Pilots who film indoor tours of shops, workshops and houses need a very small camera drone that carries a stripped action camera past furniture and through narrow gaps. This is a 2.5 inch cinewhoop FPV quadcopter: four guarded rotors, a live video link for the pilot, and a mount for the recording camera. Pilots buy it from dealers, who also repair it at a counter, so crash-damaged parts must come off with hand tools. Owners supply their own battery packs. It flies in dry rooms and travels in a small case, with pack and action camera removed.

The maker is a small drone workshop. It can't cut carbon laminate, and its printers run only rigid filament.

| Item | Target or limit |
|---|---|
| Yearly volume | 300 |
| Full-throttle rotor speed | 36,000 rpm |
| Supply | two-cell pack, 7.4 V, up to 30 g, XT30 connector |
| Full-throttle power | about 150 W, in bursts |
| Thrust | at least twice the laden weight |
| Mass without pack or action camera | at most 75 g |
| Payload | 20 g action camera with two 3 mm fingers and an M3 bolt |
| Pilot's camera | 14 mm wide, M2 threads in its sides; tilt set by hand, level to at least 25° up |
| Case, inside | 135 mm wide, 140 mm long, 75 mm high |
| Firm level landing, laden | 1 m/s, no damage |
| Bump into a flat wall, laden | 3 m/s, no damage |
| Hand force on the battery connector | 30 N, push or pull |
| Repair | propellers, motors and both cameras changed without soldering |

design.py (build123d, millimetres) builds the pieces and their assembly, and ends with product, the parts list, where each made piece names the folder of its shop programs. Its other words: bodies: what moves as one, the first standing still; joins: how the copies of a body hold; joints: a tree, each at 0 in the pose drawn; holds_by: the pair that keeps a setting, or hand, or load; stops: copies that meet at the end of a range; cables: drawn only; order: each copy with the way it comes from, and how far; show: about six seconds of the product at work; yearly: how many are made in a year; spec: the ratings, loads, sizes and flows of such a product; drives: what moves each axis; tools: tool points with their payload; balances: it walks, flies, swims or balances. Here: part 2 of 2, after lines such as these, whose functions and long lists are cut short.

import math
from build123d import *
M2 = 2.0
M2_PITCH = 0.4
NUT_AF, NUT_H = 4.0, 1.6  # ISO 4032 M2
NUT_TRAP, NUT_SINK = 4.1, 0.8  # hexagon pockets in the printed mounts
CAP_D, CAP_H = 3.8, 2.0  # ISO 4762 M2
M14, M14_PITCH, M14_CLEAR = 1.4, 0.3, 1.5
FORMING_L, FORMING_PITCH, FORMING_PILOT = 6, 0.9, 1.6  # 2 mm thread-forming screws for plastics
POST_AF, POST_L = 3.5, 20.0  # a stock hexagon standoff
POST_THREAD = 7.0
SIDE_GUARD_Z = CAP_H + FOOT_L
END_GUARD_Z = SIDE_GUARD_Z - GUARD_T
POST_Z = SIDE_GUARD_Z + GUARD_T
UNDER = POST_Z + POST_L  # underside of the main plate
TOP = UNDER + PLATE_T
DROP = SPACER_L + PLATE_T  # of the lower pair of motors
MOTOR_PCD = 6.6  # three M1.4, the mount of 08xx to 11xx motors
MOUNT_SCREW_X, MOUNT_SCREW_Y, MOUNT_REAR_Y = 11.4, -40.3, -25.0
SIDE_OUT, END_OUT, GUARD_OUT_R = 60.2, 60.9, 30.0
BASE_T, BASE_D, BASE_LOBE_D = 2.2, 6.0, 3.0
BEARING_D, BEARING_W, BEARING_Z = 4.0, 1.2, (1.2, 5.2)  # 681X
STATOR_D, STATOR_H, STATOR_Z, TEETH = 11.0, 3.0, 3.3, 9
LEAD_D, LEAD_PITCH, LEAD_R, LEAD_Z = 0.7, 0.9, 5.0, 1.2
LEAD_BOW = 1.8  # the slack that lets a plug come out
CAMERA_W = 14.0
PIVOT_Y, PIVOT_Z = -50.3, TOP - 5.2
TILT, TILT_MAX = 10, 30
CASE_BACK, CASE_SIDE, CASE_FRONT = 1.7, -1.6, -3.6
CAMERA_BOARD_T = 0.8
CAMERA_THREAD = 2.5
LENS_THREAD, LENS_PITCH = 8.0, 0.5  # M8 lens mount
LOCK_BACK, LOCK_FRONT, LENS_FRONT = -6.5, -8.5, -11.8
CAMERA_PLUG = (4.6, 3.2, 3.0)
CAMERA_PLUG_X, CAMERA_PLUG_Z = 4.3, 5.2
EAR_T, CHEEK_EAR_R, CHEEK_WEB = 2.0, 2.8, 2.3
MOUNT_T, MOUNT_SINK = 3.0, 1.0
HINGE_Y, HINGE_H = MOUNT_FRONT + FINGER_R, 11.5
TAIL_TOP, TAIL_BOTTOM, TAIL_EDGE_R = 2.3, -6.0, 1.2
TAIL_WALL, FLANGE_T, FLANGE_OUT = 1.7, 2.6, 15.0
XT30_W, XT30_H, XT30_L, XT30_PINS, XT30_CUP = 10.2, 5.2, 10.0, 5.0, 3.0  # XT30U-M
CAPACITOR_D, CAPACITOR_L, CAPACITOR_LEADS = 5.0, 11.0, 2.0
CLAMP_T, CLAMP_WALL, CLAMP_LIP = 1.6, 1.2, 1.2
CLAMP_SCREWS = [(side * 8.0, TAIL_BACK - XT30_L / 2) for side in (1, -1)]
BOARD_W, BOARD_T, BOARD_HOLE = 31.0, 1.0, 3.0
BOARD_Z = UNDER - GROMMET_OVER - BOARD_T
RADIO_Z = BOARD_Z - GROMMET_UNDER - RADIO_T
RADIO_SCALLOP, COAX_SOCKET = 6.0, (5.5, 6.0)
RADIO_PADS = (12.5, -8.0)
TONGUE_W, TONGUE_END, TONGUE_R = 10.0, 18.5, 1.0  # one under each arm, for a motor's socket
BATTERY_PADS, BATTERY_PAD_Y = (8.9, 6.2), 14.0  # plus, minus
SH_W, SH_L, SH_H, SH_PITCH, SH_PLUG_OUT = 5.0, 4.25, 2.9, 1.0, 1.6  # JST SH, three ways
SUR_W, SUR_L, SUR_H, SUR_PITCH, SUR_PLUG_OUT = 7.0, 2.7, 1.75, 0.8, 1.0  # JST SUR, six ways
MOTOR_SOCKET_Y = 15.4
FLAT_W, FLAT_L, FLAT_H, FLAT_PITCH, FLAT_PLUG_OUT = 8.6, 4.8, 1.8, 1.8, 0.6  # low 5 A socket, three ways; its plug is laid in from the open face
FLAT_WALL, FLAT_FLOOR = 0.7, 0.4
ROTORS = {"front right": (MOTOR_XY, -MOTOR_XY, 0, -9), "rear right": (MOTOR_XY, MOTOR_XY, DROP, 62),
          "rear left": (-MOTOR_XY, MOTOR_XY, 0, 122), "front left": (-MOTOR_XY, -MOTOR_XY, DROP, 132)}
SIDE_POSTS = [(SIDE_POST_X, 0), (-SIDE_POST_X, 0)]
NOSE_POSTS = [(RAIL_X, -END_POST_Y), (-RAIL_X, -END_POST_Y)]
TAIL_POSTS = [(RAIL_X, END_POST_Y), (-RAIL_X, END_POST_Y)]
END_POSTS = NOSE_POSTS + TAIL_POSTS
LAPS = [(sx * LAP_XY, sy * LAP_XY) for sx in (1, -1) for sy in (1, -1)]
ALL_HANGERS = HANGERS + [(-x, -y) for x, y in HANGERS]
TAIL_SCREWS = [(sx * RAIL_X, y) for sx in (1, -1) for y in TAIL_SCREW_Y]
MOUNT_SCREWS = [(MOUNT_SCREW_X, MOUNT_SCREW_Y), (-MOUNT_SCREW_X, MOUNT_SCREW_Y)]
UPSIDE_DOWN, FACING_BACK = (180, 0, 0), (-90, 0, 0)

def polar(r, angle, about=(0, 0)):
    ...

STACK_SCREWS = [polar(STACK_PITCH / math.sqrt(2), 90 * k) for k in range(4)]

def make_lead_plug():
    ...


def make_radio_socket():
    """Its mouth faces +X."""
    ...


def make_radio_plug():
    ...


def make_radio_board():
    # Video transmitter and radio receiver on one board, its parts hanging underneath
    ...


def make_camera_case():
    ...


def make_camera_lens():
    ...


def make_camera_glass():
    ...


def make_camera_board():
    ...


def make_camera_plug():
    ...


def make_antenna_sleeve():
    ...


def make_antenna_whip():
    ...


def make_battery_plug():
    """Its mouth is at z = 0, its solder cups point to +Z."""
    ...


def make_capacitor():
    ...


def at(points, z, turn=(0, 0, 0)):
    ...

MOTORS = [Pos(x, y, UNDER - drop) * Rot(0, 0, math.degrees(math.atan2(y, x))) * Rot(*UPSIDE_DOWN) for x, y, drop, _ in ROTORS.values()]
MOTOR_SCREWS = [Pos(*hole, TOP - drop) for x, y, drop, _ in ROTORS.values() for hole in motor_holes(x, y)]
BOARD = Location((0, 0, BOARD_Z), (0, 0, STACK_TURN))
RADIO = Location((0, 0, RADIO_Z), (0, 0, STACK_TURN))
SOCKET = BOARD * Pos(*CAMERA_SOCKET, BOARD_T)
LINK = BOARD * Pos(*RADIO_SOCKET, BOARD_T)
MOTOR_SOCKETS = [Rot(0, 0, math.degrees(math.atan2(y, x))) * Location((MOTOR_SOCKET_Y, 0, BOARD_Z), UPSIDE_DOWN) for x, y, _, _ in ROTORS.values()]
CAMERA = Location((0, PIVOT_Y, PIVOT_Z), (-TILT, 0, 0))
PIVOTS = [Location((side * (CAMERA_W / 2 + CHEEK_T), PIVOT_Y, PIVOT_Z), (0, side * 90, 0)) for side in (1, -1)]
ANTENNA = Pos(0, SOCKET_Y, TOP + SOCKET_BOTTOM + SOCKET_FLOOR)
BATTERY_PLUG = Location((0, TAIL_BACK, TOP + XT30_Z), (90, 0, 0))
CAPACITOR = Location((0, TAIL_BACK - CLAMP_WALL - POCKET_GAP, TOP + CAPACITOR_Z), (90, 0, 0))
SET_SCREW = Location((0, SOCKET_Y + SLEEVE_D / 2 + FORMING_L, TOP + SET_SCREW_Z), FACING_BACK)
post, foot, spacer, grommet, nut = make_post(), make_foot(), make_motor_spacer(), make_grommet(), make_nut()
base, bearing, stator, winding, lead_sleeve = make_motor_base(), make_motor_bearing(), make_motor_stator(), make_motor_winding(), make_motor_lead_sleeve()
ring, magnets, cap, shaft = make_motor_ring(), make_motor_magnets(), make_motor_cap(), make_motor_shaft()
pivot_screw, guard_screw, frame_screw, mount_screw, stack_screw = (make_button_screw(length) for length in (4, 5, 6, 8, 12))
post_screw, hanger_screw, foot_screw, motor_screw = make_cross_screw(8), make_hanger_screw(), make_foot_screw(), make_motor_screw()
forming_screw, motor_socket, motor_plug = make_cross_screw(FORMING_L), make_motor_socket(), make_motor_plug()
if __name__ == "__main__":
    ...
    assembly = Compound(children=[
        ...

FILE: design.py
        SOCKET * make_lead_plug(),  # Camera lead plug-1
        LINK * make_radio_socket(),  # Radio socket-1
        LINK * make_radio_plug(),  # Radio plug-1
        *[place * motor_socket for place in MOTOR_SOCKETS],  # Motor socket
        *[place * motor_plug for place in MOTOR_SOCKETS],  # Motor plug
        *[place * grommet for place in at(STACK_SCREWS, BOARD_Z)],  # Grommet
        RADIO * make_radio_board(),  # Radio board-1
        *[place * base for place in MOTORS],  # Motor base
        *[place * Pos(0, 0, z) * bearing for place in MOTORS for z in BEARING_Z],  # Motor bearing
        *[place * stator for place in MOTORS],  # Motor stator
        *[place * winding for place in MOTORS],  # Motor winding
        *[place * lead_sleeve for place in MOTORS],  # Motor lead sleeve
        *[place * ring for place in MOTORS],  # Motor rotor ring
        *[place * magnets for place in MOTORS],  # Motor magnets
        *[place * cap for place in MOTORS],  # Motor rotor cap
        *[place * shaft for place in MOTORS],  # Motor shaft
        CAMERA * make_camera_case(),  # Camera case-1
        CAMERA * make_camera_lens(),  # Camera lens-1
        CAMERA * make_camera_glass(),  # Camera glass-1
        CAMERA * make_camera_board(),  # Camera board-1
        CAMERA * make_camera_plug(),  # Camera plug-1
        ANTENNA * make_antenna_sleeve(),  # Antenna sleeve-1
        ANTENNA * make_antenna_whip(),  # Antenna whip-1
        BATTERY_PLUG * make_battery_plug(),  # Battery plug-1
        CAPACITOR * make_capacitor(),  # Capacitor-1
        *[place * pivot_screw for place in PIVOTS],  # Pivot screw
        *[place * guard_screw for place in at(LAPS, POST_Z)],  # Guard screw
        *[place * frame_screw for place in at(TAIL_SCREWS, TOP)],  # Frame screw
        Pos(0, MOUNT_REAR_Y, TOP + MOUNT_T - MOUNT_SINK) * frame_screw,  # Frame screw
        *[place * mount_screw for place in at(MOUNT_SCREWS, TOP + MOUNT_T - MOUNT_SINK)],  # Mount screw
        *[place * mount_screw for place in at(END_POSTS, END_GUARD_Z, UPSIDE_DOWN)],  # Mount screw
        *[place * stack_screw for place in at(STACK_SCREWS, TOP)],  # Stack screw
        *[place * post_screw for place in at(SIDE_POSTS, TOP) + at(NOSE_POSTS, TOP + EAR_T) + at(TAIL_POSTS, TOP)],  # Post screw
        *[place * hanger_screw for place in at(ALL_HANGERS, TOP)],  # Hanger screw
        *[place * foot_screw for place in at(SIDE_POSTS, CAP_H, UPSIDE_DOWN)],  # Foot screw
        *[place * motor_screw for place in MOTOR_SCREWS],  # Motor screw
        *[place * forming_screw for place in at(CLAMP_SCREWS, TOP + TAIL_BOTTOM - CLAMP_T, UPSIDE_DOWN) + [SET_SCREW]],  # Tail screw
        *[place * nut for place in at(TAIL_SCREWS, UNDER - FLANGE_T + NUT_SINK - NUT_H)],  # Nut
        *[place * nut for place in at(LAPS, END_GUARD_Z - NUT_H)],  # Nut
        Pos(0, MOUNT_REAR_Y, UNDER - NUT_H) * nut,  # Nut
        *[place * nut for place in at(MOUNT_SCREWS, UNDER - EAR_T - NUT_H)],  # Nut
        *[place * nut for place in at(STACK_SCREWS, RADIO_Z - NUT_H)],  # Nut
        *[place * nut for place in at(ALL_HANGERS, UNDER - DROP - NUT_H)],  # Nut
        *[place * nut for place in at(END_POSTS, SIDE_GUARD_Z)],  # Nut
    ])


# ---------------------------------------------------------------- product

def copies(name, *numbers):
    return [f"{name}-{n}" for n in numbers]


def span(name, first, last):
    return copies(name, *range(first, last + 1))


def bought_screw(name, d, pitch, length, lock="nylon patch"):
    return {"bought": f"{name} M{d:g} x {length}, {lock}", "material": "steel", "finish": "blackened steel",
            "threads": [{"male": True, "d": d, "pitch": pitch, "from": [0, 0, 0], "to": [0, 0, -length]}]}


def tapped(d, pitch, start, end):
    return {"male": False, "d": d, "pitch": pitch, "from": list(start), "to": list(end)}


def wire(d, finish, *points):
    return {"d": d, "finish": finish, "through": list(points)}


def on(place, point, way, body="frame"):
    """A point of a cable and its direction, given in a piece's own axes."""
    start = (place * Pos(*point)).position
    return [body, [round(v, 2) for v in start], [round(v, 3) for v in ((place * Pos(*point) * Pos(*way)).position - start).normalized()]]


def cables():
    found, craft = [], Pos(0, 0, TOP)
    plug_end, plug_z = FLAT_L / 2 + FLAT_PLUG_OUT, (FLAT_H + FLAT_FLOOR) / 2
    for (x, y, drop, _), motor, socket in zip(ROTORS.values(), MOTORS, MOTOR_SOCKETS):  # three phases, bowed away from the hanger's nut
        run, fall = math.hypot(x, y) - LEAD_R - MOTOR_SOCKET_Y - plug_end, (UNDER - drop - LEAD_Z) - (BOARD_Z - plug_z)
        for k in (-1, 0, 1):
            across = k * (LEAD_PITCH + FLAT_PITCH) / 2 + (-LEAD_BOW if drop else LEAD_BOW)
            found.append(wire(LEAD_D, "black rubber", on(motor, (-LEAD_R, k * LEAD_PITCH, LEAD_Z), (-1, 0, 0)),
                              on(socket, (plug_end + run / 2, across, plug_z - fall / 2), (-run, 0, 1.5 * fall)), on(socket, (plug_end, k * FLAT_PITCH, plug_z), (-1, 0, 0))))
    plug_back = CASE_BACK + CAMERA_BOARD_T + CAMERA_PLUG[1]
    for k, colour in zip((-1, 0, 1), ("yellow plastic", "red plastic", "black rubber")):  # video, 5 V, ground
        found.append(wire(0.8, colour, on(CAMERA, (CAMERA_PLUG_X + 1.2 * k, plug_back, CAMERA_PLUG_Z), (0, 1, 0), "camera"),
                          on(craft, (1.8 + 1.2 * k, -35.5 + 0.3 * k, -2.6 - 0.4 * k), (-0.35, 1, -0.2)),
                          on(craft, (-4.0, -30.0 + 0.9 * k, -3.2 - 0.6 * k), (-1, 0.35, 0)),
                          on(craft, (-9.2 + 0.9 * k, -22.5, -3.4 - 0.3 * k), (0, 1, 0)),
                          on(SOCKET, (-SH_L / 2 - SH_PLUG_OUT, -k * SH_PITCH, SH_H / 2), (1, 0, 0))))
    for side, pad, colour in ((1, BATTERY_PADS[0], "red plastic"), (-1, BATTERY_PADS[1], "black rubber")):  # 20 AWG
        cup = (side * XT30_PINS / 2, 0, XT30_L + XT30_CUP)
        found.append(wire(1.8, colour, on(BATTERY_PLUG, cup, (0, 0, 1)), on(craft, (-6.0 + 1.1 * side, 28.5, -4.4), (-0.2, -1, -0.1)),
                          on(BOARD, (pad, BATTERY_PAD_Y, BOARD_T + 0.9), (-0.7, -0.7, -0.2))))
        found.append(wire(0.8, colour, on(CAPACITOR, (side * CAPACITOR_LEADS / 2, 0, CAPACITOR_L), (0, 0, 1)),
                          on(craft, (1.75 * side, 38.2, -4.9), (0, 0, 1)), on(BATTERY_PLUG, (cup[0], -1.3, cup[2]), (0, 0.3, -1))))  # sleeved
    found.append(wire(1.1, "black rubber", on(ANTENNA, (0, 0, 0), (0, 0, -1)), on(craft, (1.5, 27.0, -7.0), (0.4, -1, -0.3)),
                      on(craft, (5.0, 17.5, -10.7), (0, -1, 0)), on(RADIO, (COAX_SOCKET[0] + 1, COAX_SOCKET[1], -0.7), (-1, 0, 0))))
    for k in range(6):  # video, ground, 5 V, transmitter control, receiver in and out
        across = (k - 2.5) * SUR_PITCH
        found.append(wire(0.4, "black rubber", on(LINK, (SUR_L / 2 + SUR_PLUG_OUT, across, SUR_H / 2), (1, 0, 0)),
                          on(BOARD, (TONGUE_END, RADIO_PADS[1] - 0.5 + 0.8 * across, -0.9), (0, -0.2, -1)),
                          on(RADIO, (RADIO_PADS[0], RADIO_PADS[1] + 0.8 * across, -0.2), (-1, 0, 0.4))))
    return found


MOTOR = "brushless outrunner motor 1103, 8000 KV, 7.4 V 5 A, shaft 1.5, sensorless"
FLIGHT_CAMERA = "analogue FPV camera 14 x 14, 5 V 0.6 W, 2.1 mm lens"
DIPOLE = "sleeve dipole antenna 5.8 GHz with U.FL lead"
PROPELLER = "three-blade propeller 2.5 x 1.2 inch, push fit on a 1.5 shaft"
LAMINATE = {"material": "FR4", "finish": "#303033 plastic"}
TURNED = {"material": "aluminium 6061-T6", "finish": "black anodised"}
PRINTED = {"material": "PETG", "finish": "#e8344f plastic"}
CONNECTOR = {"material": "nylon", "finish": "white plastic"}
PROPELLER_OF = ["Propeller CCW-1", "Propeller CW-1", "Propeller CCW-2", "Propeller CW-2"]
CAMERA_PARTS = ["Camera case-1", "Camera lens-1", "Camera glass-1", "Camera board-1", "Camera plug-1"]
SOCKETS = ["USB socket-1", "Camera socket-1", "Radio socket-1"] + span("Motor socket", 1, 4)
UP, DOWN = [0, 0, 1], [0, 0, -1]


def rotor_parts(n):
    return [f"Motor {part}-{n}" for part in ("rotor ring", "magnets", "rotor cap", "shaft")]


def motor_parts(n):
    return [f"Motor {part}-{n}" for part in ("base", "stator", "winding", "lead sleeve")] + span("Motor bearing", 2 * n - 1, 2 * n) + rotor_parts(n)


def put(names, way, travel=20):
    return {"put": names, "from": way, "travel": travel}


def lower_motor(n):
    """A lower motor is screwed to its plate on the bench."""
    return {"group": f"lower motor {n // 2}", "steps": [{"put": [f"Motor plate-{n // 2}"]}, put(motor_parts(n), DOWN), put(span("Motor screw", 3 * n - 2, 3 * n), UP)]}


product = {
    "name": "2.5 inch cinewhoop FPV quadcopter",
    "yearly": 300,
    "pieces": {
        "Main plate": {"folder": "main_plate", **LAMINATE},
        "Motor plate": {"folder": "motor_plate", **LAMINATE},
        "Side guard": {"folder": "side_guard", **LAMINATE},
        "End guard": {"folder": "end_guard", **LAMINATE},
        "Nose guard": {"folder": "nose_guard", **LAMINATE},
        "Post": {"bought": "hexagon standoff M2 x 20, female at both ends, 3.5 across flats", **TURNED,
                 "threads": [tapped(M2, M2_PITCH, (0, 0, 0), (0, 0, POST_THREAD)), tapped(M2, M2_PITCH, (0, 0, POST_L), (0, 0, POST_L - POST_THREAD))]},
        "Foot": {"folder": "foot", **TURNED},
        "Motor spacer": {"folder": "motor_spacer", **TURNED},
        "Right cheek": {"folder": "right_cheek", **PRINTED},
        "Left cheek": {"folder": "left_cheek", **PRINTED},
        "Action camera mount": {"folder": "action_mount", **PRINTED},
        "Tail mount": {"folder": "tail_mount", **PRINTED},
        "Plug clamp": {"folder": "plug_clamp", **PRINTED},
        "Propeller CCW": {"bought": f"{PROPELLER}, anticlockwise", "material": "PC", "finish": "clear"},
        "Propeller CW": {"bought": f"{PROPELLER}, clockwise", "material": "PC", "finish": "clear"},
        "Control board": {"folder": "control_board", "material": "FR4", "finish": "black plastic"},
        "USB socket": {"bought": "micro USB B socket, upright, surface mount", "material": "stainless steel", "finish": "nickel", "grams": 0.3},
        "Camera socket": {"bought": "JST SH socket SM03B-SRSS-TB, 3 ways, 1 A", **CONNECTOR, "grams": 0.1},
        "Camera lead plug": {"bought": "JST SH plug SHR-03V-S, 3 ways, 1 A", **CONNECTOR, "grams": 0.05},
        "Radio socket": {"bought": "JST SUR socket SM06B-SURS-TF, 6 ways, 0.5 A", "material": "nylon", "finish": "black plastic", "grams": 0.04},
        "Radio plug": {"bought": "JST SUR plug 06SUR-32S, 6 ways, 0.5 A", "material": "nylon", "finish": "black plastic", "grams": 0.03},
        "Motor socket": {"bought": "low-profile wire-to-board socket, keyed, 3 ways, 1.8 pitch, 5 A", **CONNECTOR, "grams": 0.1},
        "Motor plug": {"bought": "low-profile wire-to-board plug, keyed, 3 ways, 1.8 pitch, 5 A", **CONNECTOR, "grams": 0.08},
        "Grommet": {"bought": "damping grommet M2 for a 3 mm hole", "material": "silicone", "finish": "black rubber"},
        "Radio board": {"bought": "5.8 GHz video transmitter and 2.4 GHz receiver module, 5 V 1.5 W", "material": "FR4", "finish": "black plastic", "grams": 2.0},
        "Motor base": {"bought": MOTOR, "material": "aluminium", "finish": "#a81a2e anodised", "grams": 0.3,
                       "threads": [tapped(M14, M14_PITCH, (*polar(MOTOR_PCD / 2, 120 * k), 0), (*polar(MOTOR_PCD / 2, 120 * k), BASE_T)) for k in range(3)]},
        "Motor bearing": {"bought": MOTOR, "material": "bearing steel", "finish": "steel", "grams": 0.1},
        "Motor stator": {"bought": MOTOR, "material": "silicon steel", "finish": "#a89f8a paint", "grams": 0.7},
        "Motor winding": {"bought": MOTOR, "material": "copper", "finish": "copper", "grams": 0.95},
        "Motor lead sleeve": {"bought": MOTOR, "material": "polyolefin", "finish": "black plastic", "grams": 0.02},
        "Motor rotor ring": {"bought": MOTOR, "material": "steel", "finish": "black paint", "grams": 0.4},
        "Motor magnets": {"bought": MOTOR, "material": "neodymium", "finish": "nickel", "grams": 0.7},
        "Motor rotor cap": {"bought": MOTOR, "material": "aluminium", "finish": "#a81a2e anodised", "grams": 0.3},
        "Motor shaft": {"bought": MOTOR, "material": "stainless steel", "finish": "stainless steel", "grams": 0.2},
        "Camera case": {"bought": FLIGHT_CAMERA, "material": "ABS", "finish": "black plastic", "grams": 0.8,
                        "threads": [tapped(M2, M2_PITCH, (side * CAMERA_W / 2, 0, 0), (side * (CAMERA_W / 2 - CAMERA_THREAD), 0, 0)) for side in (1, -1)]
                        + [tapped(LENS_THREAD, LENS_PITCH, (0, LOCK_BACK, 0), (0, 0, 0))]},
        "Camera lens": {"bought": FLIGHT_CAMERA, "material": "ABS", "finish": "black plastic", "grams": 1.2,
                        "threads": [{"male": True, "d": LENS_THREAD, "pitch": LENS_PITCH, "from": [0, LOCK_BACK, 0], "to": [0, CASE_SIDE, 0]}]},
        "Camera glass": {"bought": FLIGHT_CAMERA, "material": "glass", "finish": "clear", "grams": 0.05},
        "Camera board": {"bought": FLIGHT_CAMERA, "material": "FR4", "finish": "#9a8c68 plastic", "grams": 0.75},
        "Camera plug": {"bought": FLIGHT_CAMERA, **CONNECTOR, "grams": 0.1},
        "Antenna sleeve": {"bought": DIPOLE, "material": "brass in heat-shrink", "finish": "black plastic", "grams": 0.7},
        "Antenna whip": {"bought": DIPOLE, "material": "copper in PTFE", "finish": "#d8d8dc plastic", "grams": 0.05},
        "Battery plug": {"bought": "XT30U-M battery plug, 15 A, 30 A peak", "material": "nylon", "finish": "black plastic", "grams": 0.9},
        "Capacitor": {"bought": "electrolytic capacitor 100 uF 16 V, low ESR, 5 x 11", "material": "aluminium", "finish": "black plastic", "grams": 0.4},
        "Pivot screw": bought_screw("button head socket screw", M2, M2_PITCH, 4),
        "Guard screw": bought_screw("button head socket screw", M2, M2_PITCH, 5),
        "Frame screw": bought_screw("button head socket screw", M2, M2_PITCH, 6),
        "Mount screw": bought_screw("button head socket screw", M2, M2_PITCH, 8),
        "Stack screw": bought_screw("button head socket screw", M2, M2_PITCH, 12),
        "Post screw": bought_screw("cross recess pan head screw", M2, M2_PITCH, 8),
        "Hanger screw": bought_screw("low head socket screw", M2, M2_PITCH, 10, "thread lock"),
        "Motor screw": bought_screw("cross recess pan head screw", M14, M14_PITCH, 4, "thread lock"),
        "Foot screw": bought_screw("socket cap screw", M2, M2_PITCH, 14),
        "Tail screw": {"bought": f"thread-forming screw for plastics 2 x {FORMING_L}, blunt end", "material": "steel", "finish": "blackened steel",
                       "threads": [{"male": True, "d": M2, "pitch": -FORMING_PITCH, "from": [0, 0, 0], "to": [0, 0, -FORMING_L]}]},
        "Nut": {"bought": "ISO4032 M2", "finish": "blackened steel"},
    },
    "bodies": {
        "frame": ["Main plate-1"],
        **{f"{name} rotor": rotor_parts(n) + [PROPELLER_OF[n - 1]] for n, name in enumerate(ROTORS, 1)},
        "camera": CAMERA_PARTS + span("Pivot screw", 1, 2),
    },
    "joins": [
        *[[PROPELLER_OF[n - 1], f"Motor shaft-{n}", "press"] for n in range(1, 5)],
        ["Camera glass-1", "Camera lens-1", "glue"],
        *[[name, "Control board-1", "solder"] for name in SOCKETS],
        # Friction latches, which come apart by hand
        ["Camera lead plug-1", "Camera socket-1", "press"], ["Radio plug-1", "Radio socket-1", "press"],
        *[[f"Motor plug-{n}", f"Motor socket-{n}", "press"] for n in range(1, 5)],
    ],
    "joints": [
        *[{"name": f"{name} rotor", "type": "hinge", "on": "frame", "moves": f"{name} rotor", "at": [x, y, UNDER - drop - STATOR_Z], "axis": DOWN if drop else UP}
          for name, (x, y, drop, _) in ROTORS.items()],
        {"name": "camera tilt", "type": "hinge", "on": "frame", "moves": "camera", "at": [0, PIVOT_Y, PIVOT_Z], "axis": [-1, 0, 0],
         "range": [-TILT, TILT_MAX - TILT], "holds_by": ["Right cheek-1", "Camera case-1"]},  # the left screw clamps its cheek likewise
    ],
    "stops": [{"joint": "camera tilt", "at": angle, "between": ["Camera board-1", "Left cheek-1"]} for angle in (-TILT, TILT_MAX - TILT)],
    "drives": [{"joint": f"{name} rotor", "by": [f"Motor stator-{n}", f"Motor magnets-{n}"], "rated": 0.004, "peak": 0.006, "speed": 216000} for n, name in enumerate(ROTORS, 1)],
    "tools": [{"on": "Action camera mount-1", "at": [0, HINGE_Y, TOP + HINGE_H], "payload_kg": 0.02}],
    "balances": True,  # it flies
    # Battery rail: a two-cell pack (not fitted) on the XT30 plug, 7.4 V, 3 A in a hover and 20 A in bursts, by two 20 AWG wires to the control board;
    # the capacitor lies across the plug. As on other such craft there is no fuse: the board measures volts and amps, and warns the pilot.
    # 5 V rail: the board's step-down converter, 1 A, for the camera (0.12 A, three-wire lead) and the radio board (0.3 A, six-wire lead), both plugged in.
    # 3.3 V rails: a linear regulator, 0.5 A, for the flight processor, the inertial sensor and the display chip, which also run from USB;
    # a second, from the battery alone, for the four motor processors.
    # Each motor: its own three-phase bridge on the board, 5 A, with gate drivers on the battery rail, by three 28 AWG leads and a 5 A plug;
    # the bridge brakes it and senses its position.
    # The boards have no heat sink: the air that the propellers draw cools them.
    # From 100 degrees C each motor processor cuts its bridge's power in steps, down to 40%.
    # The antenna hangs on the radio board's U.FL socket. There is no stop button: the radio disarms the bridges, and the plug isolates the craft.
    "cables": cables(),
    # Only the battery plug and its capacitor are soldered, on the bench, to the loose control board; every other lead is plugged in.
    "order": [
        {"put": ["Main plate-1"]},
        {"group": "tail", "steps": [{"put": ["Tail mount-1"]}, put(["Antenna sleeve-1", "Antenna whip-1"], UP), put(["Tail screw-3"], [0, 1, 0])]},
        put(["@tail"], DOWN, 45), put(span("Frame screw", 1, 6), UP), put(span("Nut", 1, 6), DOWN),
        put(["Right cheek-1"], [-1, 0, 0], 7), put(["Left cheek-1"], [1, 0, 0], 7),
        put(["Action camera mount-1"], UP), put(["Frame screw-7"] + span("Mount screw", 1, 2), UP), put(span("Nut", 11, 13), DOWN),
        put(motor_parts(1), DOWN), put(span("Motor screw", 1, 3), UP), put(motor_parts(3), DOWN), put(span("Motor screw", 7, 9), UP),
        put(span("Hanger screw", 1, 4), UP), put(span("Motor spacer", 1, 4), DOWN),
        lower_motor(2), put(["@lower motor 1"], DOWN), lower_motor(4), put(["@lower motor 2"], DOWN), put(span("Nut", 18, 21), DOWN),
        {"group": "stack", "steps": [{"put": ["Control board-1"]}, put(SOCKETS[:3], UP), put(SOCKETS[3:], DOWN), put(span("Grommet", 1, 4), UP),
                                     put(["Camera lead plug-1"], [-0.707, -0.707, 0]), put(["Radio board-1"], DOWN), put(["Radio plug-1"], [0.707, 0.707, 0])]},
        put(["@stack"], DOWN), put(span("Stack screw", 1, 4), UP), put(span("Nut", 14, 17), DOWN), put(span("Motor plug", 1, 4), DOWN),
        put(["Battery plug-1"], DOWN), put(["Capacitor-1"], DOWN), put(["Plug clamp-1"], DOWN), put(span("Tail screw", 1, 2), DOWN),
        put(CAMERA_PARTS, [0, -1, 0], 25), put(["Pivot screw-1"], [1, 0, 0]), put(["Pivot screw-2"], [-1, 0, 0]),
        put(span("Propeller CCW", 1, 2), DOWN), put(span("Propeller CW", 1, 2), DOWN),
        {"group": "guard", "steps": [{"put": ["End guard-1", "Nose guard-1"]}, put(span("Side guard", 1, 2), UP), put(span("Guard screw", 1, 4), UP), put(span("Nut", 7, 10), DOWN),
                                     put(span("Mount screw", 3, 6), DOWN), put(span("Nut", 22, 25), UP), put(span("Foot", 1, 2), DOWN), put(span("Foot screw", 1, 2), DOWN),
                                     put(span("Post", 1, 6), UP)]},
        put(["@guard"], DOWN, 30), put(span("Post screw", 1, 6), UP),
    ],
    "show": [
        {"move": {"camera tilt": TILT_MAX - TILT}, "seconds": 1},
        {"move": {f"{name} rotor": 1800 for name in ROTORS}, "seconds": 4, "steady": True},
        {"move": {"camera tilt": -TILT}, "seconds": 1},
    ],
    "spec": {"grams": 68, "volts": 7.4, "watts": 150, "rpm": 36000, "size": [2 * SIDE_OUT, None, None]},
}
